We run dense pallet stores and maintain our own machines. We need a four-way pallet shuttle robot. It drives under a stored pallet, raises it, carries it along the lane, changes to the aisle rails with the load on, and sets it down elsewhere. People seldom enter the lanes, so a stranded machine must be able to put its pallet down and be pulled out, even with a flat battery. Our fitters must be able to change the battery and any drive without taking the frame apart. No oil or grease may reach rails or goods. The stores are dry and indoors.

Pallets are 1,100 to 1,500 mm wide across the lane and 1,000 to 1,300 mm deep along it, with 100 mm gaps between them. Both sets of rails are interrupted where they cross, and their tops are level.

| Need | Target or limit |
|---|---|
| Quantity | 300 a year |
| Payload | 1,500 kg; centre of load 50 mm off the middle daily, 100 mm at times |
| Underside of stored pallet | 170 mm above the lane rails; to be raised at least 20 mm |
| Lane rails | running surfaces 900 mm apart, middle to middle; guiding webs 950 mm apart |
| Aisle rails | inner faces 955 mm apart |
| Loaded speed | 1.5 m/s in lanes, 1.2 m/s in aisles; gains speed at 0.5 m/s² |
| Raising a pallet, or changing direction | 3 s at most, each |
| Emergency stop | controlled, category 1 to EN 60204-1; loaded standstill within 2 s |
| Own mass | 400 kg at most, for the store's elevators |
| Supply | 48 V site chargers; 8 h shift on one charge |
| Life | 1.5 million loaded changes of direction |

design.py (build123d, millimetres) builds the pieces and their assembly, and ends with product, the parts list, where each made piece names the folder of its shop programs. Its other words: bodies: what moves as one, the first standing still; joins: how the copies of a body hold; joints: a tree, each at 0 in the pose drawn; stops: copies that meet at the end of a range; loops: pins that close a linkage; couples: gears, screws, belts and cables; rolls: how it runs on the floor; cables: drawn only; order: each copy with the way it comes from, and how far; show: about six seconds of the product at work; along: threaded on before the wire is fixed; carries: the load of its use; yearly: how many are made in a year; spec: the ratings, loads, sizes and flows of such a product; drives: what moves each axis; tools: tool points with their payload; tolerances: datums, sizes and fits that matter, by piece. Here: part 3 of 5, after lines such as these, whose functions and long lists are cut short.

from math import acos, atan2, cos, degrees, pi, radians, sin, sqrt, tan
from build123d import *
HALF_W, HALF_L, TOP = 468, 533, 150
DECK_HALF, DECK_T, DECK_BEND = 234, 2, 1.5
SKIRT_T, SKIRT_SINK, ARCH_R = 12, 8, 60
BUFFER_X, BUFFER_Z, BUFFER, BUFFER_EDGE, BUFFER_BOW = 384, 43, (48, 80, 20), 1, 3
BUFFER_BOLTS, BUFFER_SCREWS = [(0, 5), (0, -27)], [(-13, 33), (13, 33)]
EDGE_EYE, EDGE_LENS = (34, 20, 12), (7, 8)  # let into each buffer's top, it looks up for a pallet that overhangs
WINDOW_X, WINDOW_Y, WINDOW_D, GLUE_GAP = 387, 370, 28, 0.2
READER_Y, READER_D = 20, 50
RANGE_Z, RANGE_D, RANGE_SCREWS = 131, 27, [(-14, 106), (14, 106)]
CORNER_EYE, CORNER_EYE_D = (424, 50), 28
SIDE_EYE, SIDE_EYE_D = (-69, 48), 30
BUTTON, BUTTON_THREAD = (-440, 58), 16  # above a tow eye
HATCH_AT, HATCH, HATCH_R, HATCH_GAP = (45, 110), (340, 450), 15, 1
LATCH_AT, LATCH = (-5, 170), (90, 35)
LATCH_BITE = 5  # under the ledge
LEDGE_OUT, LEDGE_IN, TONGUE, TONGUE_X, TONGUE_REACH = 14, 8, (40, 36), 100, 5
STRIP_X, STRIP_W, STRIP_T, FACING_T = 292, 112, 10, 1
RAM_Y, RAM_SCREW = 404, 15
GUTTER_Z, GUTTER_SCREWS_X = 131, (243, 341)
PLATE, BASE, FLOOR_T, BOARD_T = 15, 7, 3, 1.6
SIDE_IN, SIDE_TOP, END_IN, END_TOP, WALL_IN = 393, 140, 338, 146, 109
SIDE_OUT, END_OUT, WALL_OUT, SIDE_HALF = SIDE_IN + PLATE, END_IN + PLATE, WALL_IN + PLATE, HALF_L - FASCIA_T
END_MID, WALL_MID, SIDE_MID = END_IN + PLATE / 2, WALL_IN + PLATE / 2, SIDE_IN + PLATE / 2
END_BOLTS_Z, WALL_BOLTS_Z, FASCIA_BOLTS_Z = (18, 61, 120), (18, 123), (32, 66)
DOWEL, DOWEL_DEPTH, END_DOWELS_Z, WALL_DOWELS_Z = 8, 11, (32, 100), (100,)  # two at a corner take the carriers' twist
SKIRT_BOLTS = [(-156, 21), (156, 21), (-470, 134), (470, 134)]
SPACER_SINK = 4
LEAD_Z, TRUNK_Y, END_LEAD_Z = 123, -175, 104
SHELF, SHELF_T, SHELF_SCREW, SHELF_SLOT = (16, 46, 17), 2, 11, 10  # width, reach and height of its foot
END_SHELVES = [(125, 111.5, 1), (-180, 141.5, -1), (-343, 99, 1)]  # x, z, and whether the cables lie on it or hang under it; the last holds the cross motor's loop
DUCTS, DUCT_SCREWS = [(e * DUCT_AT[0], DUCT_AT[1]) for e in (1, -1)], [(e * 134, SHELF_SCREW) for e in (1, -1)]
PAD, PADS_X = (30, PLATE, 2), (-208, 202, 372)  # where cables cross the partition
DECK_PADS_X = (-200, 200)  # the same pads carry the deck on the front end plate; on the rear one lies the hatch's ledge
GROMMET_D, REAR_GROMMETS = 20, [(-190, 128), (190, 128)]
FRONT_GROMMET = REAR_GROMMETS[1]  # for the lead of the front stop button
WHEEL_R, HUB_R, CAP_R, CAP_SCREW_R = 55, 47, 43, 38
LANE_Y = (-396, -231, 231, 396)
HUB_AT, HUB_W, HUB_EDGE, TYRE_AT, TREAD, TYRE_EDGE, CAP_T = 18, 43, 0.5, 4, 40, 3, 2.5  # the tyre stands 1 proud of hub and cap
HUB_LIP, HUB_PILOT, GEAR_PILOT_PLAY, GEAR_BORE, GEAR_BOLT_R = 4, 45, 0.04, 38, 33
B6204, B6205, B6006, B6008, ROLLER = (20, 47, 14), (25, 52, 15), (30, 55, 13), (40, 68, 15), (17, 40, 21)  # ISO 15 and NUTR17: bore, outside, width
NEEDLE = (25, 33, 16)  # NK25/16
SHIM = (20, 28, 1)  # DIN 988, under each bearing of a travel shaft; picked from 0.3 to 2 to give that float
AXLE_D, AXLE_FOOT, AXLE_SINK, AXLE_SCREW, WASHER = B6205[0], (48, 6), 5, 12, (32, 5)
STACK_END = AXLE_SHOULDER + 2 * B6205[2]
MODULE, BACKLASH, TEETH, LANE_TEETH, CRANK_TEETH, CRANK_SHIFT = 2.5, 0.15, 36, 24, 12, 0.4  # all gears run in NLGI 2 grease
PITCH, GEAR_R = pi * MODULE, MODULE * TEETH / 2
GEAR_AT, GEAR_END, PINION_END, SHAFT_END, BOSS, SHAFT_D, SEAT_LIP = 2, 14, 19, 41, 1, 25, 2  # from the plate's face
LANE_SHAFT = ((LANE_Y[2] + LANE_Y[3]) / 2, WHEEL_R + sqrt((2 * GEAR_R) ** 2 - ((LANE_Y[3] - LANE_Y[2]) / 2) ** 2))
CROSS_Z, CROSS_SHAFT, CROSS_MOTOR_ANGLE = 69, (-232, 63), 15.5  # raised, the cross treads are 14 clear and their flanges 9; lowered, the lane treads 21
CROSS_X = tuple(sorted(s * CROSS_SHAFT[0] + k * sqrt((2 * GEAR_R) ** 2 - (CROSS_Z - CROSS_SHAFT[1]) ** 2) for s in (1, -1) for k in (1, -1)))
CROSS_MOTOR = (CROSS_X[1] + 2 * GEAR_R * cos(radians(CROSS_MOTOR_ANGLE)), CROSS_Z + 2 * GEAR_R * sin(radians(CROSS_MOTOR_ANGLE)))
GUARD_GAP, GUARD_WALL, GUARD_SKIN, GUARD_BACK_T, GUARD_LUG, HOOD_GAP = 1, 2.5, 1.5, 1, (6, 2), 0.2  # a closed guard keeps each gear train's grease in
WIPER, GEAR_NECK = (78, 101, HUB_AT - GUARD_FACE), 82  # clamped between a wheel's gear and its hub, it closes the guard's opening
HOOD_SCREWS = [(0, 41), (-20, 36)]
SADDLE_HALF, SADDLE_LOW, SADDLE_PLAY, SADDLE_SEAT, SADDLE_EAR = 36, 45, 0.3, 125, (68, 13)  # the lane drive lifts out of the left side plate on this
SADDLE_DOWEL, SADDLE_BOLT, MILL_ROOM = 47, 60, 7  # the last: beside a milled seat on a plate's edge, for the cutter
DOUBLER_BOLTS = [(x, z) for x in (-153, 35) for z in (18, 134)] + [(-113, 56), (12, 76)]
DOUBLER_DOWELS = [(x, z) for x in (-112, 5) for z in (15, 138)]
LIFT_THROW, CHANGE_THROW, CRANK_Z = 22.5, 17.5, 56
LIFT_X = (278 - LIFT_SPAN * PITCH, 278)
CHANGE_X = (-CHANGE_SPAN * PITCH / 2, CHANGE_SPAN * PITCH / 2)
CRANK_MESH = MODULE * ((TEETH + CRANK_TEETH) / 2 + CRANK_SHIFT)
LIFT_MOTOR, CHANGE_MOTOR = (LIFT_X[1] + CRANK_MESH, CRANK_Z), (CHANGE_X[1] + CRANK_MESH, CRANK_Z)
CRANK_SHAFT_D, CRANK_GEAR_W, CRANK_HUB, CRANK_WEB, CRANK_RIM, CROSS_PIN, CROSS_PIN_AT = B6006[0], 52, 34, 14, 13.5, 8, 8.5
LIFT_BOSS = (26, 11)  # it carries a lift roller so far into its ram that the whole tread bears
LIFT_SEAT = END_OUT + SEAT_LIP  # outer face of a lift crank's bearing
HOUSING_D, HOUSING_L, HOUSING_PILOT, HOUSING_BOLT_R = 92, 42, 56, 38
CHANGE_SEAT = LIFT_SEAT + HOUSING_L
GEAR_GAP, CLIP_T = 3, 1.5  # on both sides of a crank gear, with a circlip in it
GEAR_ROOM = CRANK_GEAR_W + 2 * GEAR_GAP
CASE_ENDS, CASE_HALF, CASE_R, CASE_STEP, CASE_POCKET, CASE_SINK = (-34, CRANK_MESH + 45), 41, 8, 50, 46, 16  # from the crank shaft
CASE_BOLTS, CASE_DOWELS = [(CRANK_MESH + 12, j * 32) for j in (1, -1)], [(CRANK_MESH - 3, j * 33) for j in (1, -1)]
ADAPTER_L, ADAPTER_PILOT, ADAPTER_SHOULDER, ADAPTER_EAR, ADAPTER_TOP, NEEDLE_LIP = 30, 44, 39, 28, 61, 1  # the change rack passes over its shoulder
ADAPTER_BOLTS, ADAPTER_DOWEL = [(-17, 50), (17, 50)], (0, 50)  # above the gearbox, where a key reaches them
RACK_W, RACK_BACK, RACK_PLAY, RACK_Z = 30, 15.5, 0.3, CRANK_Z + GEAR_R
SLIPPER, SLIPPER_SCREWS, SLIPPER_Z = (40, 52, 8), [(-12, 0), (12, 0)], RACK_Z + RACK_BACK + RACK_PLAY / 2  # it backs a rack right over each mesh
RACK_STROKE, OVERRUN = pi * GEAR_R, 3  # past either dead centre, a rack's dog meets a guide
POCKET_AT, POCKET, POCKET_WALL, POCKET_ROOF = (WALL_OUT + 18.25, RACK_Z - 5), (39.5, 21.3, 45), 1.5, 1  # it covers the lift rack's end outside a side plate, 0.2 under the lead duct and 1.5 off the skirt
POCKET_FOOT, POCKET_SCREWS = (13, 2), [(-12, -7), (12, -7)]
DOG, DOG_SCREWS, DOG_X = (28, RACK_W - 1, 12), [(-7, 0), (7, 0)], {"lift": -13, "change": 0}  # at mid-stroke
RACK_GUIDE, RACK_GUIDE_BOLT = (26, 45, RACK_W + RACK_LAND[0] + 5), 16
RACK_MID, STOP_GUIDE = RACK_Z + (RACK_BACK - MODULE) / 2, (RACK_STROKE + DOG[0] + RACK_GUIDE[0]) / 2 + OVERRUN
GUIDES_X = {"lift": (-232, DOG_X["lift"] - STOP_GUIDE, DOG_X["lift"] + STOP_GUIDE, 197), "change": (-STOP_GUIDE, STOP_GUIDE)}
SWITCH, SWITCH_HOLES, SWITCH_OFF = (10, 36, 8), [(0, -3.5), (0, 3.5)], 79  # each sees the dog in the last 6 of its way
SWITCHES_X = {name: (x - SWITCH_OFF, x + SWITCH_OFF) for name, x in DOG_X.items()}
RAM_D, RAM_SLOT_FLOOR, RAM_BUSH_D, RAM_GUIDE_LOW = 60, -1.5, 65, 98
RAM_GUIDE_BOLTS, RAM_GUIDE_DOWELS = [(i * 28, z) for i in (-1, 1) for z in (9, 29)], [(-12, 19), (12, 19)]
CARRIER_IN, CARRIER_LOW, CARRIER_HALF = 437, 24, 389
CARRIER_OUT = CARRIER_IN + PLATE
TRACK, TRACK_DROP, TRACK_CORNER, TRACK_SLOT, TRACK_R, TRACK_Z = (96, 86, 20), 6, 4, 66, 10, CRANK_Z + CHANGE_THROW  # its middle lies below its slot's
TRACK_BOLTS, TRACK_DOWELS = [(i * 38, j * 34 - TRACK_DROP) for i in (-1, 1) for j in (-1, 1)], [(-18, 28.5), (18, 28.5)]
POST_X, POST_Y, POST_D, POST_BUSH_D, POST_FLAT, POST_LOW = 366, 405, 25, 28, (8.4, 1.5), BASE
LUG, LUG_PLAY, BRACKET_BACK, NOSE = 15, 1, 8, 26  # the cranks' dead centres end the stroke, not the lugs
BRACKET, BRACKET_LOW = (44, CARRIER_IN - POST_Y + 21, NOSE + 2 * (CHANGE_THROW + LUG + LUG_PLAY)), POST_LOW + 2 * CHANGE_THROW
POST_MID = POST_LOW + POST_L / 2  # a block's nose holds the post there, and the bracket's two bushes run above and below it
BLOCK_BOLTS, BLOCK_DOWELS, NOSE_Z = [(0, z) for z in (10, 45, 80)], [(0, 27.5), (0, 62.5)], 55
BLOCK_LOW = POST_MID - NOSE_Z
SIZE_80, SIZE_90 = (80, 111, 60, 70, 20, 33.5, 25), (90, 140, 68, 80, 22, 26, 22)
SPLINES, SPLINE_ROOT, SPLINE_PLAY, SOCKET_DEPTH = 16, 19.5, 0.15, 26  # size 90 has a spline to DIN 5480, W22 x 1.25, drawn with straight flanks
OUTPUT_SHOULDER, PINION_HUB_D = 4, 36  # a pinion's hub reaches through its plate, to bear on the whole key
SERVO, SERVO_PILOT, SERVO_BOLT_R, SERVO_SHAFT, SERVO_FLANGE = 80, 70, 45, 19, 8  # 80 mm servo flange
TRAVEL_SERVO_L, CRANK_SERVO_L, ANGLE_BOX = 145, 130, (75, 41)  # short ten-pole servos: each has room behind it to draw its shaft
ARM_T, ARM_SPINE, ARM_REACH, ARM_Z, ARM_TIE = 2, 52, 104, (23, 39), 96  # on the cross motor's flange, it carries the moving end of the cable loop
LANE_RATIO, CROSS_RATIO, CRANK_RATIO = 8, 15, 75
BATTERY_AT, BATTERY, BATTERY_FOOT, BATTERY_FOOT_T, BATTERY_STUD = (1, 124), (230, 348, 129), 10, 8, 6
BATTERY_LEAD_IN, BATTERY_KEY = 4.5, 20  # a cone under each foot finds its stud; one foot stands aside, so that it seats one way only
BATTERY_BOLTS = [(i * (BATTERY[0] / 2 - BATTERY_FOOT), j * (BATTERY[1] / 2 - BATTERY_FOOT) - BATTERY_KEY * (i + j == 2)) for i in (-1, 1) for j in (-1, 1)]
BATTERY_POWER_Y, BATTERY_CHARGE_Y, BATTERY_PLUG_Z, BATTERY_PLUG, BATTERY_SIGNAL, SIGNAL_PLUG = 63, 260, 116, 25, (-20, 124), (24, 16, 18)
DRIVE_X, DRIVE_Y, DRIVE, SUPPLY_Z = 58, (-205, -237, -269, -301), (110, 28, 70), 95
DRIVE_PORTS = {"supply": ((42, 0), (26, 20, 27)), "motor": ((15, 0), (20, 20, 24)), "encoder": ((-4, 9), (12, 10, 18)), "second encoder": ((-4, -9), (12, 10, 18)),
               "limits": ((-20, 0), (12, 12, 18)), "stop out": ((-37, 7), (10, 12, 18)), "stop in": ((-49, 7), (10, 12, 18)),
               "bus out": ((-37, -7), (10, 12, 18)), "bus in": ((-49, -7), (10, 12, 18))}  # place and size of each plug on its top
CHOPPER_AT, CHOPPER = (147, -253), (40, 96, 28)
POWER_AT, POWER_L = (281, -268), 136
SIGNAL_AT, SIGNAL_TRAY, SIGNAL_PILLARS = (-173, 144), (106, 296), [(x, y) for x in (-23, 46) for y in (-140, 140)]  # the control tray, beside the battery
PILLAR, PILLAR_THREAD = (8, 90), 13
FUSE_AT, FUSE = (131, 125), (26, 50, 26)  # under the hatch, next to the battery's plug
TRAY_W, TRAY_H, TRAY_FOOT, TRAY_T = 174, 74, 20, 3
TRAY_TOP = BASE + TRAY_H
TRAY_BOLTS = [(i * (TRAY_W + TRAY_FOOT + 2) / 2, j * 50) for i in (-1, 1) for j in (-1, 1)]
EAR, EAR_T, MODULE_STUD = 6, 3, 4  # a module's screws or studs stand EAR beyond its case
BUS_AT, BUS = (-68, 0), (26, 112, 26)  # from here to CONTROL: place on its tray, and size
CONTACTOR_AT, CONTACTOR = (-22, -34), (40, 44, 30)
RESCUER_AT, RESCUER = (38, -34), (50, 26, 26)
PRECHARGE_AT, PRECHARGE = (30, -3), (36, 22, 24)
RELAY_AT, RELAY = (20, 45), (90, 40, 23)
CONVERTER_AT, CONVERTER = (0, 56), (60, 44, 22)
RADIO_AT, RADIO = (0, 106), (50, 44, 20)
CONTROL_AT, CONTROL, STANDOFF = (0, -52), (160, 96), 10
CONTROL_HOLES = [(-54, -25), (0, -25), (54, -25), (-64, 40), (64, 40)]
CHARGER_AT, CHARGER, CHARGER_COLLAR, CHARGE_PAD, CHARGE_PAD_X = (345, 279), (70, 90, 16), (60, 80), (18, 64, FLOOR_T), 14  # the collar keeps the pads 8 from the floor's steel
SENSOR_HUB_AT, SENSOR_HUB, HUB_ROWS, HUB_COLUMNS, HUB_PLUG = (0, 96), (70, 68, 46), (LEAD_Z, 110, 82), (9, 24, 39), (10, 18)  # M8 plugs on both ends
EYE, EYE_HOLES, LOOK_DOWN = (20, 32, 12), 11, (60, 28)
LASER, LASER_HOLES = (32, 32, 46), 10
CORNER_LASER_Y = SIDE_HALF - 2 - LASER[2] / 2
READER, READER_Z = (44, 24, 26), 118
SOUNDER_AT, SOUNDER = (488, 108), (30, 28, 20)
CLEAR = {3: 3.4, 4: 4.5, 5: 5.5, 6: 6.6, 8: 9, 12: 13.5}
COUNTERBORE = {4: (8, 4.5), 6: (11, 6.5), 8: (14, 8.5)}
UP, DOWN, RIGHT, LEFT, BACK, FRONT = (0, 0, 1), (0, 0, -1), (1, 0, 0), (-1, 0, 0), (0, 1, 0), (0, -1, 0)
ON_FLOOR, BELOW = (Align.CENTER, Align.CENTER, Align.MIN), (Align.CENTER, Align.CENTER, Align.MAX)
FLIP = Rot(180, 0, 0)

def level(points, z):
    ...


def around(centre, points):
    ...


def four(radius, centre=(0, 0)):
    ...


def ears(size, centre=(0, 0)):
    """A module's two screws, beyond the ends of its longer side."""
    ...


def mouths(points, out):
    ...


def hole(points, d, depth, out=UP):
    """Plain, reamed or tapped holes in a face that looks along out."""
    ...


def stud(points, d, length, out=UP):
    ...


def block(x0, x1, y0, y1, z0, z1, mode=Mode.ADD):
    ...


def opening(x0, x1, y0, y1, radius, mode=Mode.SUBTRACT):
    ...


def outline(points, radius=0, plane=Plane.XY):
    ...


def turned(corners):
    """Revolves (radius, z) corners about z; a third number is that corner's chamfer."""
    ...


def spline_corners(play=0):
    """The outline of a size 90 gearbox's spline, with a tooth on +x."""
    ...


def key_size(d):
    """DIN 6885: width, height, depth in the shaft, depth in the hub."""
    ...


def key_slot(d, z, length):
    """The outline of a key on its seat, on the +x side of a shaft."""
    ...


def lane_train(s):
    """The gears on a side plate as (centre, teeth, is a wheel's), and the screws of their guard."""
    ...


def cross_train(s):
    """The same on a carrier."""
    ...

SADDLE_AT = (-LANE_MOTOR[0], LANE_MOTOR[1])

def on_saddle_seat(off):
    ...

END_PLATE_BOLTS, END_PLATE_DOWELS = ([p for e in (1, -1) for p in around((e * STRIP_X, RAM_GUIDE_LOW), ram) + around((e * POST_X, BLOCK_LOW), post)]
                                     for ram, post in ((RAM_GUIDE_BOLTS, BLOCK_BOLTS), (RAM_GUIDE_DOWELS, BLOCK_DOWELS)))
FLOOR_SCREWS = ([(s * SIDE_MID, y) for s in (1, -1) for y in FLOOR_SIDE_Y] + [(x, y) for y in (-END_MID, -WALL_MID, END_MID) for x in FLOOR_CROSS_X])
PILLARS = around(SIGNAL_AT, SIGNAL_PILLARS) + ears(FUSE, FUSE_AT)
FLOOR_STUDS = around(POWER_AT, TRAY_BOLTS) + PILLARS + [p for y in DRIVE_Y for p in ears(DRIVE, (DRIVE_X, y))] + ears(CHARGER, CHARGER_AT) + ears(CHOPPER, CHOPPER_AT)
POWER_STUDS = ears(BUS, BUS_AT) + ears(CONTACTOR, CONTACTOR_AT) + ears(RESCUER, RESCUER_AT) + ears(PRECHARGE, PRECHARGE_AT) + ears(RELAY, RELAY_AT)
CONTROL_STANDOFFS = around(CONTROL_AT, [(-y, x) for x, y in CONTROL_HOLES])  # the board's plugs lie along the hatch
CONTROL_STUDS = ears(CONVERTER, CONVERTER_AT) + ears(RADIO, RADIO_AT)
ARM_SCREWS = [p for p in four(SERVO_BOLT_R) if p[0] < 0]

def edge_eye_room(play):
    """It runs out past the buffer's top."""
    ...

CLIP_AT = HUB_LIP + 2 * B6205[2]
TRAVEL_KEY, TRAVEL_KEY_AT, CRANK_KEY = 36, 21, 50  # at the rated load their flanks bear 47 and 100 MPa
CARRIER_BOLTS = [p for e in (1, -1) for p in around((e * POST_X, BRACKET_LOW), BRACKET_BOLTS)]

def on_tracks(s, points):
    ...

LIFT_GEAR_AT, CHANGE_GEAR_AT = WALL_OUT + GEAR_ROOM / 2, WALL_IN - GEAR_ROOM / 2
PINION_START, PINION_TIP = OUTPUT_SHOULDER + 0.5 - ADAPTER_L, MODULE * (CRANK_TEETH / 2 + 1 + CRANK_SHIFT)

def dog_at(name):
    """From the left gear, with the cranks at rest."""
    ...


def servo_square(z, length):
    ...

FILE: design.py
def shaft_key(d, z, length):
    extrude(key_slot(d, z, length), key_size(d)[1])


def servo_rotor(length):
    end, core = 14 - length, 65.05 - length
    with BuildPart() as part:
        turned([(0, end), (10, end), (10, core), (21.5, core), (21.5, -20.05), (10, -20.05), (10, 4), (SERVO_SHAFT / 2, 4), (SERVO_SHAFT / 2, 35, 0.5), (0, 35)])
        shaft_key(SERVO_SHAFT, 21, 22)
    return part.part


def motor_mount():
    """A gearbox's input side, with its face on z = 0 and the gearbox above it."""
    with BuildPart() as part:
        add(servo_square(0, 30))
        hole(level(four(SERVO_BOLT_R), 0), 6, 14, DOWN)
        hole([(0, 0, 0)], SERVO_PILOT, 3.5, DOWN)
    return part.part


def input_room():
    with BuildPart() as part:
        turned([(0, 0), (15.03, 0), (15.03, 9.95), (18, 9.95), (18, 20.05), (15.03, 20.05), (15.03, 40), (7, 40), (7, 58), (0, 58)])
    return part.part


def make_gearbox_input():
    """Keyed sleeve and first pinion; z = 0 is the motor's flange."""
    with BuildPart() as part:
        turned([(SERVO_SHAFT / 2, 4), (15, 4), (15, 10), (17.5, 10), (17.5, 20), (15, 20), (15, 39), (6, 39), (6, 57), (0, 57), (0, 35), (SERVO_SHAFT / 2, 35)])
        block(0, SERVO_SHAFT / 2 + 2.8, -3, 3, 4, 35, Mode.SUBTRACT)
    return part.part


def output_side(size, carrier_l, carrier_d):
    stud([(0, 0, 0)], size[2], 3)
    hole(level(four(size[3] / 2), 0), 6, 13)
    hole([(0, 0, 3)], 28.06, 23)
    hole([(0, 0, -20)], carrier_d + 1, carrier_l + 0.1)


def planetary_housing(size):
    with BuildPart() as part:
        turned([(0, 0), (size[0] / 2, 0, 1), (size[0] / 2, 30 - size[1]), (0, 30 - size[1])])
        add(Pos(0, 0, -size[1]) * motor_mount())
        add(Pos(0, 0, -size[1]) * input_room(), mode=Mode.SUBTRACT)
        output_side(size, size[1] - 66, 56)
    return part.part


ANGLE_INPUT = Pos(ANGLE_BOX[0], 0, -ANGLE_BOX[1]) * Rot(0, -90, 0)


def make_angle_housing():
    with BuildPart() as part:
        block(-40, ANGLE_BOX[0] - 30, -40, 40, 0, -ANGLE_BOX[1] - 40)
        chamfer(part.edges().filter_by(Axis.Z).group_by(Axis.X)[0], 8)
        add(ANGLE_INPUT * motor_mount())
        add(ANGLE_INPUT * input_room(), mode=Mode.SUBTRACT)
        output_side(SIZE_80, 40, 34)
    return part.part


def gearbox_output(size, carrier_l, carrier_d):
    shoulder, r, end = OUTPUT_SHOULDER, size[4] / 2, size[5]
    with BuildPart() as part:
        turned([(0, -20.05 - carrier_l), (carrier_d / 2, -20.05 - carrier_l), (carrier_d / 2, -20.05), (14, -20.05), (14, shoulder), (0, shoulder)])
        if size is SIZE_90:
            extrude(outline(spline_corners(SPLINE_PLAY), plane=Plane.XY.offset(shoulder)), end - shoulder, dir=UP)
        else:
            turned([(0, shoulder), (r, shoulder), (r, end, 0.5), (0, end)])
            shaft_key(size[4], (shoulder + end) / 2, size[6])
            hole([(0, 0, end)], 8, 19)
        hole([(0, 0, -20.05 - carrier_l)], 12.4, 12, DOWN)
    return part.part


# ---- Bought electrics; each stands on z = 0
def case(size):
    """A module's case with its two screw ears."""
    with BuildSketch() as feet:
        SlotCenterToCenter(max(size[:2]) + 2 * EAR, 10, rotation=0 if size[0] >= size[1] else 90)
    extrude(feet.sketch, EAR_T)
    with BuildSketch() as plan:
        RectangleRounded(*size[:2], 2)
    extrude(plan.sketch, size[2])
    hole(level(ears(size), EAR_T), CLEAR[4], EAR_T)


def make_battery():
    """With its power and charge plugs on the right and its signal plug in front, all under the hatch."""
    side, front, foot = BATTERY[0] / 2, -BATTERY[1] / 2, BATTERY_FOOT
    with BuildPart() as part:
        Box(*BATTERY, align=ON_FLOOR)
        for x, y in BATTERY_BOLTS:
            block(x - foot, x + foot, y - foot, y + foot + BATTERY_KEY * (y > 0), BATTERY_FOOT_T, BATTERY[2], Mode.SUBTRACT)
        with mouths(level(BATTERY_BOLTS, 0), DOWN):
            CounterSinkHole(CLEAR[BATTERY_STUD] / 2, CLEAR[BATTERY_STUD] / 2 + BATTERY_LEAD_IN, BATTERY_FOOT_T, 90)
        for e in (1, -1):  # grips
            block(-55, 55, e * 90, e * 130, BATTERY[2] - 20, BATTERY[2], Mode.SUBTRACT)
            block(-55, 55, e * 105, e * 115, BATTERY[2] - 6, BATTERY[2])
        for y, wide in ((BATTERY_POWER_Y, 32), (BATTERY_CHARGE_Y, 26)):
            with Locations((side + BATTERY_PLUG / 2, y - BATTERY_AT[1], BATTERY_PLUG_Z - BASE)):
                Box(BATTERY_PLUG, wide, 16)
        with Locations((BATTERY_SIGNAL[0] - BATTERY_AT[0], front - SIGNAL_PLUG[1] / 2, BATTERY_SIGNAL[1] - BASE)):
            Box(*SIGNAL_PLUG)
    return part.part


def make_servo_drive():
    with BuildPart() as part:
        case(DRIVE)
        for z in range(10, DRIVE[2] - 10, 8):
            block(-DRIVE[0], DRIVE[0], DRIVE[1] / 2 - 5, DRIVE[1], z, z + 5, Mode.SUBTRACT)
        for at, size in DRIVE_PORTS.values():
            with Locations((*at, DRIVE[2])):
                Box(*size, align=ON_FLOOR)
    return part.part


def module(size, studs=(), d=8):
    with BuildPart() as part:
        case(size)
        if studs:
            hole(level(studs, size[2]), d, 2)
    return part.part


def make_sensor_hub():
    with BuildPart() as part:
        case(SENSOR_HUB)
        for e in (1, -1):
            stud([(e * SENSOR_HUB[0] / 2, z - SENSOR_HUB_AT[1], out) for z in HUB_ROWS for out in HUB_COLUMNS], *HUB_PLUG, (e, 0, 0))
    return part.part


def charge_pad(x, mode=Mode.ADD):
    """Its foot is wider than its face, and moulded into the plate; z = 0 is the top of the floor."""
    with Locations((x, 0, 0)):
        Box(*CHARGE_PAD, align=BELOW, mode=mode)
        Box(CHARGE_PAD[0] + 4, CHARGE_PAD[1] + 4, 2, align=ON_FLOOR, mode=mode)


def make_charge_plate():
    with BuildPart() as part:
        case(CHARGER)
        with BuildSketch():
            RectangleRounded(*CHARGER_COLLAR, 3)
        extrude(amount=-FLOOR_T)
        for e in (1, -1):
            charge_pad(e * CHARGE_PAD_X, Mode.SUBTRACT)
        with Locations((0, BATTERY_CHARGE_Y - CHARGER_AT[1], CHARGER[2])):
            Box(16, 26, 10, align=ON_FLOOR)
    return part.part


def make_charge_pad():
    with BuildPart() as part:
        charge_pad(0)
    return part.part


def make_edge_eye():
    """It lies as in its buffer, and looks along +y."""
    top = BUFFER[1] / 2
    with BuildPart() as part:
        extrude(edge_eye_room(0), EDGE_EYE[2])
        block(-BUFFER[0], BUFFER[0], top, BUFFER[1], 0, EDGE_EYE[2], Mode.SUBTRACT)
        with Locations((EDGE_LENS[0] / 2, top, EDGE_EYE[2] / 2)):
            Box(EDGE_LENS[0], 1, EDGE_LENS[1], mode=Mode.SUBTRACT)
        hole(level(BUFFER_SCREWS, EDGE_EYE[2]), CLEAR[4], EDGE_EYE[2])
    return part.part


def make_photo_eye():
    """It looks along +y."""
    with BuildPart() as part:
        Box(*EYE, align=ON_FLOOR)
        hole([(0, i * EYE_HOLES, EYE[2]) for i in (1, -1)], CLEAR[3], EYE[2])
        hole([(i * 4.5, EYE[1] / 2, EYE[2] / 2) for i in (1, -1)], 7, 0.5, BACK)
    return part.part


def make_laser_sensor():
    with BuildPart() as part:
        Box(*LASER, align=ON_FLOOR)
        stud([(0, 0, LASER[2])], 26, 6)
        hole([(0, 0, LASER[2] + 6)], 7, 1)
        hole([(i * LASER_HOLES, 0, 0) for i in (1, -1)], 4, 8, DOWN)
        hole([(-LASER[0] / 2, 0, LASER[2] / 2 + i * LASER_HOLES) for i in (1, -1)], 4, 8, LEFT)
    return part.part


def make_laser_lens():
    with BuildPart() as part:
        Cylinder(3.5, 1, align=ON_FLOOR)
    return part.part


def make_range_sensor():
    """It looks along +z from the origin, and its face lies on the fascia's back."""
    with BuildPart() as part:
        block(-22, 22, -31, 14, -18, 0)
        stud([(0, 0, 0)], RANGE_D - 1, 2)
        hole([(0, 0, 2)], RANGE_D - 4, 5.5)
        hole([(x, z - RANGE_Z, 0) for x, z in RANGE_SCREWS], 3, 8)
    return part.part


def make_code_reader():
    side = WINDOW_X - SIDE_MID + 2
    with BuildPart() as part:
        block(-READER[0] / 2 - EAR - 5, READER[0] / 2 + EAR + 5, -PLATE / 2, PLATE / 2, 0, EAR_T)
        block(-READER[0] / 2, READER[0] / 2, side - READER[1] / 2, side + READER[1] / 2, 0, READER[2])
        block(2, 18, side - 9, side + 9, READER[2] - 1, READER[2], Mode.SUBTRACT)
        hole(level(ears(READER), EAR_T), CLEAR[4], EAR_T)
    return part.part


def make_rack_switch():
    """Its nose reaches along +y over the rack's dog, and looks down."""
    with BuildPart() as part:
        block(-SWITCH[0] / 2, SWITCH[0] / 2, -PLATE / 2, SWITCH[1] - PLATE / 2, 0, SWITCH[2])
        hole(level(SWITCH_HOLES, SWITCH[2]), CLEAR[3], SWITCH[2])
    return part.part


BUTTON_BACK = 24


def panel_part(head):
    """Screwed into a fascia, whose face is z = 0."""
    with BuildPart() as part:
        turned([(0, -BUTTON_BACK), (BUTTON_THREAD / 2, -BUTTON_BACK), (BUTTON_THREAD / 2, 0), *head])
    return part.part


def make_power_button():
    return panel_part([(12, 0), (12, 2.5, 1), (9.5, 2.5), (9, 2), (0, 2)])


def make_stop_button():
    return panel_part([(11, 0), (11, 5), (7, 5), (7, 11), (20, 11), (20, 20, 4), (0, 20)])


def make_antenna():
    return panel_part([(22, 0), (22, 13, 5), (0, 13)])


def make_rescue_socket():
    return panel_part([(10, 0), (10, 3), (7.5, 3), (7.5, 12, 1), (0, 12)])


def make_latch():
    """Flush snap-in slam latch; z = 0 is the top of the hatch."""
    reach = HATCH[1] / 2 - LEDGE_IN - LATCH_AT[1] + LATCH_BITE
    with BuildPart() as part:
        block(2.2 - LATCH[0] / 2, LATCH[0] / 2 - 2.2, 2.2 - LATCH[1] / 2, LATCH[1] / 2 - 2.2, -12, 0)
        chamfer(part.edges().group_by(Axis.Z)[0].sort_by(Axis.Y)[0], 9)
        Box(*LATCH, 1, align=ON_FLOOR)
        block(-LATCH[0] / 2 + 1.5, LATCH[0] / 2 - 1.5, -6, 6, -DECK_T - 1.5, -DECK_T)
        block(-10, 10, 0, reach, -2 * DECK_T - 2, -2 * DECK_T)
        with BuildSketch(Plane.XY.offset(1)):  # the seams round its paddle and its button
            RectangleRounded(LATCH[0] - 5, LATCH[1] - 5, 1.5)
            opening(3.3 - LATCH[0] / 2, -10.4, 3.3 - LATCH[1] / 2, LATCH[1] / 2 - 3.3, 1)
            opening(-9.6, LATCH[0] / 2 - 3.3, 3.3 - LATCH[1] / 2, LATCH[1] / 2 - 3.3, 1)
        extrude(amount=-0.8, mode=Mode.SUBTRACT)
    return part.part


# ---- Assembly, in the order of the work: each fit() is one step, and gives the names of its copies
places, bodies, joins, joints, couples, loops, order = {}, {"frame": []}, [], [], [], [], []


def fit(steps, piece, spots, body="frame", travel=30, way=UP):
    """The copies come in along way, as seen from the first of them."""
    spots = [spots] if isinstance(spots, Location) else spots
    names = [f"{piece}-{len(places.get(piece, [])) + k + 1}" for k in range(len(spots))]
    places.setdefault(piece, []).extend(spots)
    bodies.setdefault(body, []).extend(names)
    if steps is not None:
        steps.append({"put": names, "from": direction(spots[0], way), "travel": travel})
    return names


def direction(frame, way=UP):
    return [round(v, 6) for v in (frame * Pos(way)).position - frame.position]


def on(frame, points, z, turn=Rot(0, 0, 0)):
    return [frame * Pos(x, y, z) * turn for x, y in points]


def screws(steps, kind, spots, body="frame"):
    """Every screw goes in with medium thread locker."""
    return fit(steps, kind, spots, body, int(kind.rpartition("x")[2]) + 12)


def from_above(steps, *path):
    """The last step's copies are lowered into the frame first; path leads from their place outward."""
    steps[-1] = {"put": steps[-1]["put"], "path": [*map(list, path), [0, 0, TOP]]}


def group(steps, name, inner, frame, *path):
    """What was built aside goes in; path leads from its place outward, as seen from frame."""
    steps += [{"group": name, "steps": inner}, {"put": ["@" + name], "path": [direction(frame, move) for move in path]}]


def joint(name, kind, parent, frame, way=UP, **more):
    joints.append({"name": name, "type": kind, "on": parent, "moves": name, "at": list(frame.position), "axis": direction(frame, way), **more})


def mesh(follows, drive, teeth, between):
    """teeth: the follower's, then the driver's. Two gears turn opposite ways about one direction."""
    a, b = (Vector(next(j["axis"] for j in joints if j["name"] == name)) for name in (follows, drive))
    couples.append({"follows": follows, "drive": drive, "ratio": -round(a.dot(b)) * teeth[1] / teeth[0], "between": between})


def phase(centre, teeth, mate, mate_teeth, mate_phase):
    """The least turn that puts a gear's teeth into the gaps of its mate."""
    line, step = degrees(atan2(centre[1] - mate[1], centre[0] - mate[0])), 360 / teeth
    return (line + 180 + step - (mate_phase - line) * mate_teeth / teeth) % step - step / 2


def side_face(s, x):
    return Rot(0, 0, 90 - 90 * s) * Location(Plane.YZ.offset(x))


def end_face(s, y):
    return Rot(0, 0, 90 - 90 * s) * Location(Plane.XZ.offset(y))


def bearing(steps, size, spot, fixed, turning, travel=30, way=UP):
    """fixed and turning: the bodies of the outer and the inner ring."""
    rings = fit(None, f"{size} outer ring", spot, fixed) + fit(None, f"{size} inner ring", spot, turning)
    steps.append({"put": rings, "from": direction(spot, way), "travel": travel})
    return rings


def end_screw(steps, spot, body):
    fit(steps, "End washer", spot, body, 12)
    screws(steps, "Sunk screw M8x20", spot * Pos(0, 0, WASHER[1]), body)


def dowels(steps, spots, holder, body="frame"):
    """Each is pressed half way into the face on which its spot lies."""
    joins.extend([pin, holder, "press"] for pin in fit(steps, "Dowel 8x20", [spot * Pos(0, 0, -10) for spot in spots], body, 15))


def axles(steps, face, centres, body="frame"):
    fit(steps, "Axle", on(face, centres, PLATE), body, 15)
    screws(steps, "Sunk screw M12x30", on(face, centres, 0, FLIP), body)


def gear_motor(name, parent, output, kind, motor, flange, turn, ratio):
    """Servo and gearbox as a group of steps, with the output's key at turn; gives the steps."""
    steps, size = [], SIZE_90 if kind == "Crank" else SIZE_80
    mount = flange * (ANGLE_INPUT * Rot(0, 0, 90) if kind == "Lane" else Pos(0, 0, -size[1]) * Rot(0, 0, 90 if kind == "Cross" else 0))
    rotor = f"{name} rotor"
    parts = fit(None, f"{kind} gearbox", flange, parent) + fit(None, f"{kind} gearbox output", flange * Rot(0, 0, turn), output) + fit(None, f"{kind} gearbox input", mount, rotor)
    servo = fit(None, f"{motor} stator", mount, parent) + fit(None, f"{motor} rotor", mount, rotor)
    steps += [{"put": parts}, {"put": servo, "from": direction(mount, DOWN), "travel": 45}]
    corners = [p for p in four(SERVO_BOLT_R) if kind != "Cross" or p[1] < 0]  # the cross motor's other two screws come with its loop arm
    screws(steps, "Cap screw M6x20", on(mount, corners, -SERVO_FLANGE, FLIP), parent)
    joint(output, "hinge", parent, flange)
    joint(rotor, "hinge", parent, mount)
    couples.append({"follows": rotor, "drive": output, "ratio": ratio, "between": [parts[2], parts[1]], "unit": True})
    servos[name], mounts[name] = servo, mount
    return steps


def gearbox_screws(steps, flange, body="frame"):
    screws(steps, "Cap screw M6x20", on(flange, four(SIZE_80[3] / 2), PLATE - COUNTERBORE[6][1]), body)


def crank_drive(name, seat):
    """Adapter, pinion, gearbox and servo go into the wall whose face is seat as one unit, held by two screws from the motor's side. Gives the pinion."""
    body, steps, inner, turn = f"{name} pinion", [], [], phase((CRANK_MESH, 0), CRANK_TEETH, (0, 0), TEETH, 90)
    adapter = fit(steps, "Gearbox adapter", seat)[0]
    pinion = fit(inner, "Crank pinion", seat * Rot(0, 0, turn), body)[0]
    joins.append([bearing(inner, "6008", seat * Pos(0, 0, PINION_START), "frame", body, way=DOWN)[1], pinion, "press"])
    group(steps, body, inner, seat, (0, 0, -130))
    group(steps, f"{name} motor", gear_motor(name, "frame", body, "Crank", "Crank servo", seat * Pos(0, 0, -ADAPTER_L), turn, CRANK_RATIO), seat, (0, 0, -50))
    screws(steps, "Cap screw M6x35", on(seat, four(SIZE_90[3] / 2), -COUNTERBORE[6][1]))
    dowels(steps, [seat * Pos(ADAPTER_DOWEL)], adapter)
    group(order, f"{name} drive", steps, seat, (0, 0, -100))
    screws(order, "Cap screw M8x40", on(seat, ADAPTER_BOLTS, -ADAPTER_L, FLIP))
    return pinion


def fit_guard(steps, piece, face, lugs, body="frame", back=0):
    fit(steps, piece, face, body, 60)
    screws(steps, "Button screw M4x10", on(face, lugs, back + GUARD_LUG[1]), body)


def wheel(name, parent, seat, turn=None):
    """turn: the phase of its gear, if it is driven. Gives the gear."""
    steps, frame, gear, lane = [], seat * Rot(0, 0, turn or 0), None, parent == "frame"
    hub = frame * Pos(0, 0, HUB_AT)
    core = fit(steps, "Hub" if lane else "Cross hub", hub, name)
    tyres[name] = fit(steps, "Tyre" if lane else "Cross tyre", hub * Pos(0, 0, TYRE_AT), name, 50)[0]
    joins.append([tyres[name], core[0], "overmould"])
    for k in (0, 1):
        rings = bearing(steps, "6205", hub * Pos(0, 0, HUB_LIP + k * B6205[2]), name, parent, 45)
        joins.append([rings[0], core[0], "press"])
    joins.append([fit(steps, "Circlip 52", hub * Pos(0, 0, CLIP_AT), name)[0], core[0], "snap"])
    if turn is not None:
        fit(steps, "Wiper", hub * Pos(0, 0, -WIPER[2]), name, way=DOWN)
        gear = fit(steps, "Wheel gear", frame * Pos(0, 0, GEAR_AT), name, way=DOWN)[0]
        screws(steps, "Cap screw M6x20", on(frame, four(GEAR_BOLT_R), GEAR_AT + COUNTERBORE[6][1], FLIP), name)
    group(order, name, steps, seat, (0, 0, 70))
    end_screw(order, seat * Pos(0, 0, STACK_END), parent)
    cap = hub * Pos(0, 0, HUB_W - CAP_T)
    fit(order, "Wheel cap", cap, name, 12)
    screws(order, "Sunk screw M3x8", on(cap, [(CAP_SCREW_R, 0), (-CAP_SCREW_R, 0)], CAP_T), name)
    joint(name, "hinge", parent, seat)
    return gear


def shaft_end(seat, shaft, parent, body):
    """Shim, bearing, key and gear on one end of a travel shaft, with the key upward."""
    fit(order, "Shim ring", seat * Pos(0, 0, SEAT_LIP - PLATE - SHIM[2]), body, 65)
    joins.append([bearing(order, "6204", seat * Pos(0, 0, SEAT_LIP - PLATE), parent, body, 65)[1], shaft, "press"])
    keyed = seat * Rot(0, 0, 90)
    fit(order, "Key 6x6x36", keyed * Pos(0, 0, TRAVEL_KEY_AT), body, 12, RIGHT)
    gear = fit(order, "Shaft gear", keyed * Pos(0, 0, GEAR_AT), body, 50)[0]
    end_screw(order, seat * Pos(0, 0, SHAFT_END), body)
    return gear


servos, mounts, tyres, FRONT_FACE = {}, {}, {}, end_face(1, 0)
SIDES, ENDS = {1: "right", -1: "left"}, {1: "front", -1: "rear"}

# The partition takes both crank drives. Each right-hand shaft is driven, and a rack turns the left one with it.
wall = end_face(1, WALL_IN)
partition = fit(order, "Partition", wall)[0]
CRANK_BODY = {"lift": ("left lift shaft", "pallet lift"), "change": ("left change shaft", "wheel change")}
CRANK_SETS = (("change", CHANGE_X, CHANGE_GEAR_AT, wall * FLIP), ("lift", LIFT_X, LIFT_GEAR_AT, wall * Pos(0, 0, PLATE)))  # last: the face on which its gears run
stops = []
joins.append([fit(order, "Needle bearing", wall * Pos(*CHANGE_MOTOR, PLATE - NEEDLE_LIP - NEEDLE[2]), way=DOWN)[0], partition, "press"])
for name, xs, gear_at, face in CRANK_SETS:
    out, way_in, gears = (1, 260, []) if name == "lift" else (-1, 540, [])
    for x, body in zip(xs, CRANK_BODY[name]):
        axis = FRONT_FACE * Pos(x, CRANK_Z) * Rot(0, 0, 90)
        joins.append([bearing(order, "6006", face * Pos(x, out * CRANK_Z, -B6006[2]), "frame", body)[0], partition, "press"])
        shaft = fit(order, f"{name.capitalize()} shaft", axis, body, 560)[0]
        middle = axis * Pos(0, 0, gear_at) * Rot(90 - 90 * out, 0, 0)
        joins.append([fit(order, "Circlip 30", middle * Pos(0, 0, -CRANK_GEAR_W / 2 - CLIP_T), body, way_in)[0], shaft, "snap"])
        fit(order, "Key 8x7x50", middle, body, 12, RIGHT)
        gears += fit(order, "Crank gear", middle * Pos(0, 0, -CRANK_GEAR_W / 2), body, way_in)
        joins.append([fit(order, "Circlip 30", middle * Pos(0, 0, CRANK_GEAR_W / 2), body, way_in)[0], shaft, "snap"])
        joint(body, "hinge", "frame", axis, **({"range": [0, 180]} if x > 0 else {}))
    rack_at, steps, body = wall * Pos(xs[0], RACK_Z, PLATE + RACK_PLAY / 2 if out > 0 else -RACK_PLAY / 2 - RACK_W), [], f"{name} rack"
    bar, spot = fit(steps, f"{name.capitalize()} rack", rack_at, body)[0], rack_at * Pos(dog_at(name), RACK_BACK, RACK_W / 2) * Rot(-90, 0, 0)
    dog = fit(steps, "Rack dog", spot, body)[0]
    screws(steps, "Cap screw M6x12", on(spot, DOG_SCREWS, DOG[2] - COUNTERBORE[6][1]), body)
    group(order, body, steps, face, (0, 0, 70))
    spots = on(face, [(x, out * RACK_MID) for x in GUIDES_X[name]], 0, Rot(0, 0, 90 - 90 * out))
    guides = fit(order, "Rack guide", spots, travel=45)
    screws(order, "Cap screw M8x50", [spot * Pos(0, j * RACK_GUIDE_BOLT, RACK_GUIDE[2]) for spot in spots for j in (1, -1)])
    spots = [Pos(x, -WALL_MID, SLIPPER_Z) * Rot(0, 0, 90 + 90 * out) for x in xs]
    fit(order, "Rack slipper", spots)
    screws(order, "Sunk screw M6x16", [screw for spot in spots for screw in on(spot, SLIPPER_SCREWS, SLIPPER[2])])
    joint(body, "slide", "frame", rack_at, LEFT, range=[-OVERRUN, RACK_STROKE + OVERRUN])
    stops += [{"joint": body, "at": at, "between": [dog, guides[GUIDES_X[name].index(DOG_X[name] + e * STOP_GUIDE)]]} for e, at in ((1, -OVERRUN), (-1, RACK_STROKE + OVERRUN))]
    couples += [{"follows": body, "drive": CRANK_BODY[name][1], "ratio": radians(GEAR_R), "between": [bar, gears[1]]},
                {"follows": CRANK_BODY[name][0], "drive": body, "ratio": 1 / radians(GEAR_R), "between": [gears[0], bar]}]
    foot, steps = face * Pos(xs[1], out * CRANK_Z), []
    holder = fit(steps, f"{name.capitalize()} gear case", foot)[0]
    joins.append([bearing(steps, "6006", foot * Pos(0, 0, GEAR_ROOM), "frame", CRANK_BODY[name][1], 80, DOWN)[0], holder, "press"])
    dowels(steps, on(foot, CASE_DOWELS, 0, FLIP), holder)
    if out > 0:
        joins.append([fit(steps, "Needle bearing", foot * Pos(CRANK_MESH, 0, GEAR_ROOM + PLATE - NEEDLE_LIP - NEEDLE[2]), travel=80, way=DOWN)[0], holder, "press"])
        group(order, "lift gear case", steps, face, (0, 0, way_in))
        screws(order, "Cap screw M8x70", on(foot, CASE_BOLTS, GEAR_ROOM + PLATE - CASE_SINK))
    else:
        group(order, "change gear case", steps, face, (0, 0, way_in))
        screws(order, "Cap screw M8x20", on(foot, CASE_BOLTS, COUNTERBORE[8][1] - PLATE, FLIP))
    pinion = crank_drive(name, wall * (Pos(LIFT_MOTOR) if out > 0 else Pos(*CHANGE_MOTOR, -GEAR_ROOM - PLATE)))
    mesh(f"{name} pinion", CRANK_BODY[name][1], (CRANK_TEETH, TEETH), [pinion, gears[1]])
    spots = [Pos(x, -WALL_MID, GUTTER_Z) * Rot(0, 0, 90 + 90 * out) for x in SWITCHES_X[name]]
    fit(order, "Rack switch", spots)
    screws(order, "Cap screw M3x14", [screw for spot in spots for screw in on(spot, SWITCH_HOLES, SWITCH[2])])

# End plates and side plates close the frame.
end_plates = {}

for s, end in ENDS.items():
    face, steps = end_face(s, END_IN), []
    end_plates[s] = fit(steps, f"{end.capitalize()} end plate", face)[0]
    fit(steps, "Crank housing", on(face, [(s * x, CRANK_Z) for x in CHANGE_X], PLATE))
    screws(steps, "Cap screw M8x20", on(face, [p for x in CHANGE_X for p in four(HOUSING_BOLT_R, (x, CRANK_Z))], COUNTERBORE[8][1], FLIP))
    if s > 0:
        dowels(steps, on(face, DOUBLER_DOWELS, 0, FLIP), end_plates[s])
        fit(steps, "Doubler", face * Pos(0, 0, -PLATE), way=DOWN)
        screws(steps, "Cap screw M8x20", on(face, DOUBLER_BOLTS, COUNTERBORE[8][1] - PLATE, FLIP))
    joins += [[sleeve, end_plates[s], "press"] for sleeve in fit(steps, "Grommet", on(face, REAR_GROMMETS if s < 0 else [FRONT_GROMMET], 0), travel=25, way=DOWN)]
    group(order, f"{end} end", steps, face, (0, 0, 100))
lane_turns = {s: [phase((y, WHEEL_R), TEETH, (s * LANE_SHAFT[0], LANE_SHAFT[1]), TEETH, 90) if s * y > 0 else None for y in LANE_Y] for s in SIDES}
lane_turn = phase(SADDLE_AT, LANE_TEETH, (LANE_Y[1], WHEEL_R), TEETH, lane_turns[-1][1])
for s, side in SIDES.items():
    face, steps, ties = side_face(s, SIDE_IN), [], (END_MID, -END_MID, -s * WALL_MID)
    plate = fit(steps, f"{side.capitalize()} side plate", face)[0]
    axles(steps, face, [(y, WHEEL_R) for y in LANE_Y])
    joins.append([fit(steps, "Grommet", face * Pos(s * TRUNK_Y, LEAD_Z), travel=25, way=DOWN)[0], plate, "press"])
    lasers = [face * Pos(*SIDE_EYE, PLATE), end_face(s, CORNER_LASER_Y - LASER[2] / 2) * Pos(CORNER_EYE)]
    for spot, way, (y, z) in zip(lasers, (UP, RIGHT), (SIDE_EYE, (-CORNER_LASER_Y, CORNER_EYE[1]))):
        fit(steps, "Laser sensor", spot, way=way)
        steps[-1]["put"] += fit(None, "Laser lens", spot * Pos(0, 0, LASER[2] + 5))
        screws(steps, "Sunk screw M4x20", on(face, [(y + i * LASER_HOLES, z) for i in (1, -1)], 0, FLIP))
    for spot in (*on(face, [(-WINDOW_Y, LEAD_Z), (WINDOW_Y, LEAD_Z)], 0, Rot(0, 180, 0)), face * Pos(*LOOK_DOWN, PLATE) * Rot(0, 0, 180)):
        fit(steps, "Photo eye", spot)
        screws(steps, "Cap screw M3x20", on(spot, [(0, EYE_HOLES), (0, -EYE_HOLES)], EYE[2]))
    if s < 0:
        dowels(steps, [face * Pos(p) * Rot(-90, 0, 0) for p in on_saddle_seat(SADDLE_DOWEL)], plate)
    for y, heights, plate in zip(ties, (END_DOWELS_Z, END_DOWELS_Z, WALL_DOWELS_Z), (end_plates[-s], end_plates[s], partition)):
        dowels(order, on(face, [(y, z) for z in heights], 0), plate)
    group(order, f"{side} side", steps, face, (0, 0, 130))
    screws(order, "Cap screw M8x16", on(face, [(y, z) for y in ties[:2] for z in END_BOLTS_Z] + [(ties[2], z) for z in WALL_BOLTS_Z], PLATE - COUNTERBORE[8][1]))

# Cranks with their bearings and rollers; then the rams, each pushed onto its roller together with its guide, and the carriers' guides, each built aside.
for s, end in ENDS.items():
    for name, xs, seat, throw, boss, start in (("lift", LIFT_X, LIFT_SEAT, LIFT_THROW, LIFT_BOSS[1], -90), ("change", CHANGE_X, CHANGE_SEAT, CHANGE_THROW, 0, 90)):
        for x, body, side in zip(xs, CRANK_BODY[name], ("left", "right")):
            axis, steps, roller = end_face(s, seat) * Pos(s * x, CRANK_Z) * Rot(0, 0, start), [], f"{end} {side} {name} roller"
            arm, pin = fit(steps, f"{name.capitalize()} crank", axis, body)[0], axis * Pos(throw, 0, BOSS + CRANK_WEB + boss)
            joins.append([bearing(steps, "6008", axis * Pos(0, 0, -B6008[2]), "frame", body, 40, DOWN)[1], arm, "press"])
            joins.append([fit(steps, "Roller core", pin, body)[0], arm, "press"])
            steps[-1]["put"] += fit(None, "Roller", pin, roller)
            joins.append([fit(steps, "Circlip 17", pin * Pos(0, 0, ROLLER[2]), body, 10)[0], arm, "snap"])
            group(order, f"{end} {side} {name} crank", steps, axis, (0, 0, 50))
            joins.append([fit(order, "Spring pin", end_face(s, seat - CRANK_HUB + CROSS_PIN_AT) * Pos(s * x, CRANK_Z - B6008[0] / 2) * Rot(-90, 0, 0), body, 100)[0], arm, "press"])
            joint(roller, "hinge", body, pin)
            loops.append({"type": "slot", "between": [f"{side} strip" if name == "lift" else f"{end} carrier", roller], "at": list((pin * Pos(0, 0, ROLLER[2] / 2)).position),
                          "axis": [0, 1, 0], "along": [1, 0, 0]})
    half, face = Rot(0, 0, 90 - 90 * s), end_face(s, END_IN)
    for e in (1, -1):
        steps, spot = [], half * Pos(e * STRIP_X, -RAM_Y, RAM_GUIDE_LOW)
        holder = fit(steps, "Ram guide", spot)[0]
        joins.append([fit(steps, "Ram bush", spot, travel=50)[0], holder, "press"])
        dowels(steps, on(face, around((e * STRIP_X, RAM_GUIDE_LOW), RAM_GUIDE_DOWELS), PLATE, FLIP), holder)
        fit(steps, "Ram", half * Pos(e * STRIP_X, -RAM_Y, BASE), f"{SIDES[s * e]} strip", 140)
        group(order, f"{end} {SIDES[s * e]} ram", steps, face, (0, 0, 100))
        steps, post, body = [], half * Pos(e * POST_X, -POST_Y), f"{end} carrier"
        bracket = fit(steps, "Post bracket", post * Pos(0, 0, BRACKET_LOW), body)[0]
        for z, way in ((BRACKET_LOW, DOWN), (BRACKET_LOW + BRACKET[2] - LUG, UP)):
            joins.append([fit(steps, "Post bush", post * Pos(0, 0, z), body, 20, way)[0], bracket, "press"])
        holder = fit(steps, "Guide block", post * Pos(0, 0, BLOCK_LOW), travel=60, way=BACK)[0]
        fit(steps, "Guide post", post * Pos(0, 0, POST_MID), travel=140)
        screws(steps, "Set screw M8x10", post * Pos(POST_D / 2 - POST_FLAT[1] + 10, 0, POST_MID) * Rot(0, 90, 0))
        dowels(steps, on(face, around((e * POST_X, BLOCK_LOW), BLOCK_DOWELS), PLATE, FLIP), holder)
        group(order, f"{end} {SIDES[s * e]} guide", steps, face, (0, 0, 200))
    screws(order, "Cap screw M8x20", on(face, END_PLATE_BOLTS, COUNTERBORE[8][1], FLIP))

# The carriers go onto their rollers, and are screwed to the brackets as these stand on their posts. The cross motor drives the front left pair, and the shaft the rear left pair.
cross_turns = {s: [phase((x, CROSS_Z), TEETH, (s * CROSS_SHAFT[0], CROSS_SHAFT[1]), TEETH, 90) if s * x < 0 else None for x in CROSS_X] for s in ENDS}
cross_turn = phase(CROSS_MOTOR, TEETH, (CROSS_X[1], CROSS_Z), TEETH, cross_turns[1][1])
for s, end in ENDS.items():
    face, half, steps, body = end_face(s, CARRIER_IN), Rot(0, 0, 90 - 90 * s), [], f"{end} carrier"
    joint(body, "slide", "frame", half * Pos(POST_X, -POST_Y, POST_MID), DOWN, range=[0, 2 * CHANGE_THROW])
    plate = fit(steps, f"{end.capitalize()} carrier", face, body)[0]
    axles(steps, face, [(x, CROSS_Z) for x in CROSS_X], body)
    dowels(steps, on(face, on_tracks(s, TRACK_DOWELS), 0, FLIP), plate, body)
    tracks = on(face, on_tracks(s, [(0, 0)]), 0, Rot(0, 180, 0))
    fit(steps, "Track", tracks, body)
    screws(steps, "Cap screw M8x25", [spot for track in tracks for spot in on(track, TRACK_BOLTS, TRACK[2] - COUNTERBORE[8][1])], body)
    if s > 0:
        group(steps, "cross motor", gear_motor("cross", body, "cross pinion", "Cross", "Travel servo", face * Pos(CROSS_MOTOR), cross_turn, CROSS_RATIO), face, (0, 0, -45))
        gearbox_screws(steps, face * Pos(CROSS_MOTOR), body)
    else:
        cross_shaft = fit(order, "Cross shaft", FRONT_FACE * Pos(CROSS_SHAFT) * Rot(0, 0, 90), "cross travel", 1000, DOWN)[0]
    group(order, body, steps, face, (0, 0, 300 if s > 0 else 100))
    screws(order, "Cap screw M8x16", on(face, CARRIER_BOLTS, PLATE - COUNTERBORE[8][1]), body)
loop_arm = end_face(1, CARRIER_IN - SIZE_80[1] - SERVO_FLANGE - ARM_T) * Pos(CROSS_MOTOR)
arm = fit(order, "Loop arm", loop_arm, "front carrier", 20, LEFT)[0]
screws(order, "Cap screw M6x20", on(loop_arm, ARM_SCREWS, 0, FLIP), "front carrier")
from_above(order, (0, 30, 0), (-20, 0, 0))
joint("cross travel", "hinge", "front carrier", FRONT_FACE * Pos(0, 0, CARRIER_IN + 7) * Pos(CROSS_SHAFT))
for s, end in ENDS.items():
    face, body = end_face(s, CARRIER_OUT), f"{end} carrier"
    fit(order, f"{end.capitalize()} guard back", face, body, 60)
    driver = shaft_end(face * Pos(s * CROSS_SHAFT[0], CROSS_SHAFT[1]), cross_shaft, body, "cross travel")
    if s > 0:
        pinion = fit(order, "Cross pinion", face * Pos(*CROSS_MOTOR, GEAR_AT) * Rot(0, 0, cross_turn), "cross pinion")[0]
        end_screw(order, face * Pos(*CROSS_MOTOR, PINION_END), "cross pinion")
    fit_guard(order, f"{end.capitalize()} gear guard", face, cross_train(s)[1], body, GUARD_BACK_T)
    for k, x in enumerate(CROSS_X):
        name = f"{end} wheel {k + 1}"
        if gear := wheel(name, body, face * Pos(x, CROSS_Z), cross_turns[s][k]):
            mesh(name, "cross travel", (TEETH, TEETH), [gear, driver])
            if (s, k) == (1, 1):
                mesh("cross pinion", name, (TEETH, TEETH), [pinion, gear])

# The lane drive is built on its saddle and lowered into the left side plate. It drives the left rear pair, and the shaft the right rear pair.
face, steps = side_face(-1, SIDE_IN), []
flange = face * Pos(SADDLE_AT)
fit(steps, "Lane saddle", face)
group(steps, "lane motor", gear_motor("lane", "frame", "lane pinion", "Lane", "Travel servo", flange, lane_turn, LANE_RATIO), face, (0, 0, -45))
gearbox_screws(steps, flange)
pinion = fit(steps, "Lane pinion", flange * Pos(0, 0, PLATE + GEAR_AT) * Rot(0, 0, lane_turn), "lane pinion", 40)[0]
end_screw(steps, flange * Pos(0, 0, PLATE + PINION_END), "lane pinion")
fit_guard(steps, "Pinion hood", face * Pos(0, 0, PLATE), around(SADDLE_AT, HOOD_SCREWS))
group(order, "lane drive", steps, face, (0, 120, 0))
screws(order, "Cap screw M8x25", [face * Pos(p) * Rot(-90, 0, 0) * Pos(0, 0, SADDLE_EAR[1]) for p in on_saddle_seat(SADDLE_BOLT)])
lane_shaft = fit(order, "Lane shaft", side_face(1, 0) * Pos(LANE_SHAFT) * Rot(0, 0, 90), "lane travel", 910)[0]
joint("lane travel", "hinge", "frame", side_face(1, SIDE_MID) * Pos(LANE_SHAFT))
for s, side in SIDES.items():
    face = side_face(s, SIDE_OUT)
    driver = shaft_end(face * Pos(s * LANE_SHAFT[0], LANE_SHAFT[1]), lane_shaft, "frame", "lane travel")
    fit_guard(order, f"{side.capitalize()} gear guard", face, lane_train(s)[1])
    for k, y in enumerate(LANE_Y):
        name = f"{side} wheel {k + 1}"
        if gear := wheel(name, "frame", face * Pos(y, WHEEL_R), lane_turns[s][k]):
            mesh(name, "lane travel", (TEETH, TEETH), [gear, driver])
            if (s, k) == (-1, 1):
                mesh("lane pinion", name, (LANE_TEETH, TEETH), [pinion, gear])


# Floor and electrics
def mount_module(piece, spot, size, fastener="Lock nut M4", travel=150, steps=order, parts=()):
    fit(steps, piece, spot, travel=travel)
    steps[-1]["put"] += parts
    fit(steps, fastener, on(spot, ears(size), EAR_T), travel=22)


def clinch(steps, piece, sheet, spots):
    joins.extend([post, sheet, "press"] for post in fit(steps, piece, spots, travel=20, way=DOWN))


steps = []
pan = fit(steps, "Floor", Pos(0, 0, BASE - FLOOR_T))[0]
clinch(steps, "Clinch stud M6", pan, on(Pos(BATTERY_AT), BATTERY_BOLTS, BASE - FLOOR_T))
clinch(steps, "Clinch stud M4", pan, on(Pos(), FLOOR_STUDS, BASE - FLOOR_T))
mount_module("Charge plate", Pos(*CHARGER_AT, BASE), CHARGER, travel=20, steps=steps, parts=fit(None, "Charge pad", on(Pos(CHARGER_AT), [(-CHARGE_PAD_X, 0), (CHARGE_PAD_X, 0)], BASE)))
mount_module("Brake chopper", Pos(*CHOPPER_AT, BASE), CHOPPER, travel=20, steps=steps)
group(order, "floor", steps, Pos(), (0, 0, -60))
screws(order, "Sunk screw M4x10", on(Pos(), FLOOR_SCREWS, BASE - FLOOR_T, FLIP))
for y in DRIVE_Y:
    mount_module("Servo drive", Pos(DRIVE_X, y, BASE), DRIVE)
spot, steps = Pos(*POWER_AT, BASE), []
clinch(steps, "Clinch stud M4", fit(steps, "Power tray", spot)[0], on(spot, POWER_STUDS, TRAY_H - TRAY_T))
group(order, "power tray", steps, spot, (0, 0, 150))
fit(order, "Lock nut M4", on(spot, TRAY_BOLTS, TRAY_T), travel=15)
fit(order, "Pillar", on(Pos(), PILLARS, BASE), travel=20)
spot, steps = Pos(*SIGNAL_AT, BASE + PILLAR[1]), []
plate = fit(steps, "Control tray", spot)[0]
clinch(steps, "Clinch stud M4", plate, on(spot, CONTROL_STUDS, 0))
clinch(steps, "Standoff", plate, on(spot, CONTROL_STANDOFFS, 0))
group(order, "control tray", steps, spot, (0, 0, 60))
screws(order, "Button screw M4x10", on(spot, SIGNAL_PILLARS, TRAY_T))
POWER, SIGNAL = Pos(*POWER_AT, TRAY_TOP), spot * Pos(0, 0, TRAY_T)
for piece, tray_top, at, size in (("Distribution block", POWER, BUS_AT, BUS), ("Contactor", POWER, CONTACTOR_AT, CONTACTOR), ("Rescue module", POWER, RESCUER_AT, RESCUER),
                                  ("Pre-charge module", POWER, PRECHARGE_AT, PRECHARGE), ("Safety relay", POWER, RELAY_AT, RELAY),
                                  ("Converter", SIGNAL, CONVERTER_AT, CONVERTER), ("Radio", SIGNAL, RADIO_AT, RADIO)):
    mount_module(piece, tray_top * Pos(at), size, travel=80)
mount_module("Main fuse", Pos(*FUSE_AT, BASE + PILLAR[1]), FUSE, "Button screw M4x10", 60)
controller = SIGNAL * Pos(*CONTROL_AT, STANDOFF - TRAY_T) * Rot(0, 0, 90)
fit(order, "Controller board", controller, travel=70)
screws(order, "Button screw M3x6", on(controller, CONTROL_HOLES, BOARD_T))
mount_module("Code reader", Pos(SIDE_MID, READER_Y, READER_Z) * Rot(0, 0, -90), READER, "Cap screw M4x10", 40)
mount_module("Sounder", side_face(-1, SIDE_OUT) * Pos(SOUNDER_AT), SOUNDER, "Cap screw M4x10", 60)

# Shelves keep the cables off the cross motor, ducts off the wheels and the lift rack, and pads off the partition's edge.
spots = [end_face(-1, -END_IN) * Pos(-x, z) * Rot(0, 0, 90 - 90 * up) for x, z, up in END_SHELVES]
shelves = fit(order, "Lead shelf", spots)
from_above(order, (0, 5, 0))
screws(order, "Cap screw M4x10", [spot * Pos(0, SHELF_SCREW, SHELF_T) for spot in spots])
from_above(order, (0, SHELF[1] + 12, 0))
arm_clamp = (loop_arm * Pos(-ARM_TIE, 0, ARM_T)).position
ties = fit(None, "Trunk tie", spots[:2]) + fit(None, "Loop tie", spots[2]) + fit(None, "Arm tie", Pos(arm_clamp), "front carrier")
order.append({"put": ties, "in_place": "tied"})
joins += [[loop, holder, "tie"] for loop, holder in zip(ties, [*shelves, arm])]
for s in SIDES:
    spot = side_face(s, SIDE_OUT) * Pos(-s * POCKET_AT[0], POCKET_AT[1])
    fit(order, "Rack pocket", spot, travel=60)
    screws(order, "Button screw M4x10", on(spot, POCKET_SCREWS, POCKET_FOOT[1]))
    spots = on(side_face(s, SIDE_OUT), DUCTS, 0)
    fit(order, "Lead duct", spots, travel=60, way=BACK)
    screws(order, "Cap screw M4x10", [screw for spot in spots for screw in on(spot, DUCT_SCREWS, SHELF_T)])
joins += [[pad, partition, "glue"] for pad in fit(order, "Cable pad", on(Pos(), [(x, -WALL_MID) for x in PADS_X], GUTTER_Z))]
joins += [[pad, end_plates[1], "glue"] for pad in fit(order, "Cable pad", on(Pos(), [(x, -END_MID) for x in DECK_PADS_X], END_TOP))]

# Skin
for s in SIDES:
    face = side_face(s, SIDE_OUT)
    mount_module("Sensor hub", face * Pos(SENSOR_HUB_AT), SENSOR_HUB, "Cap screw M4x10", 60)
    fit(order, "Skirt spacer", on(face, SKIRT_BOLTS, -SPACER_SINK), travel=60)
    face = side_face(s, HALF_W - SKIRT_T)
    fit(order, "Skirt", face)
    screws(order, "Cap screw M6x65", on(face, SKIRT_BOLTS, SKIRT_T - SKIRT_SINK))
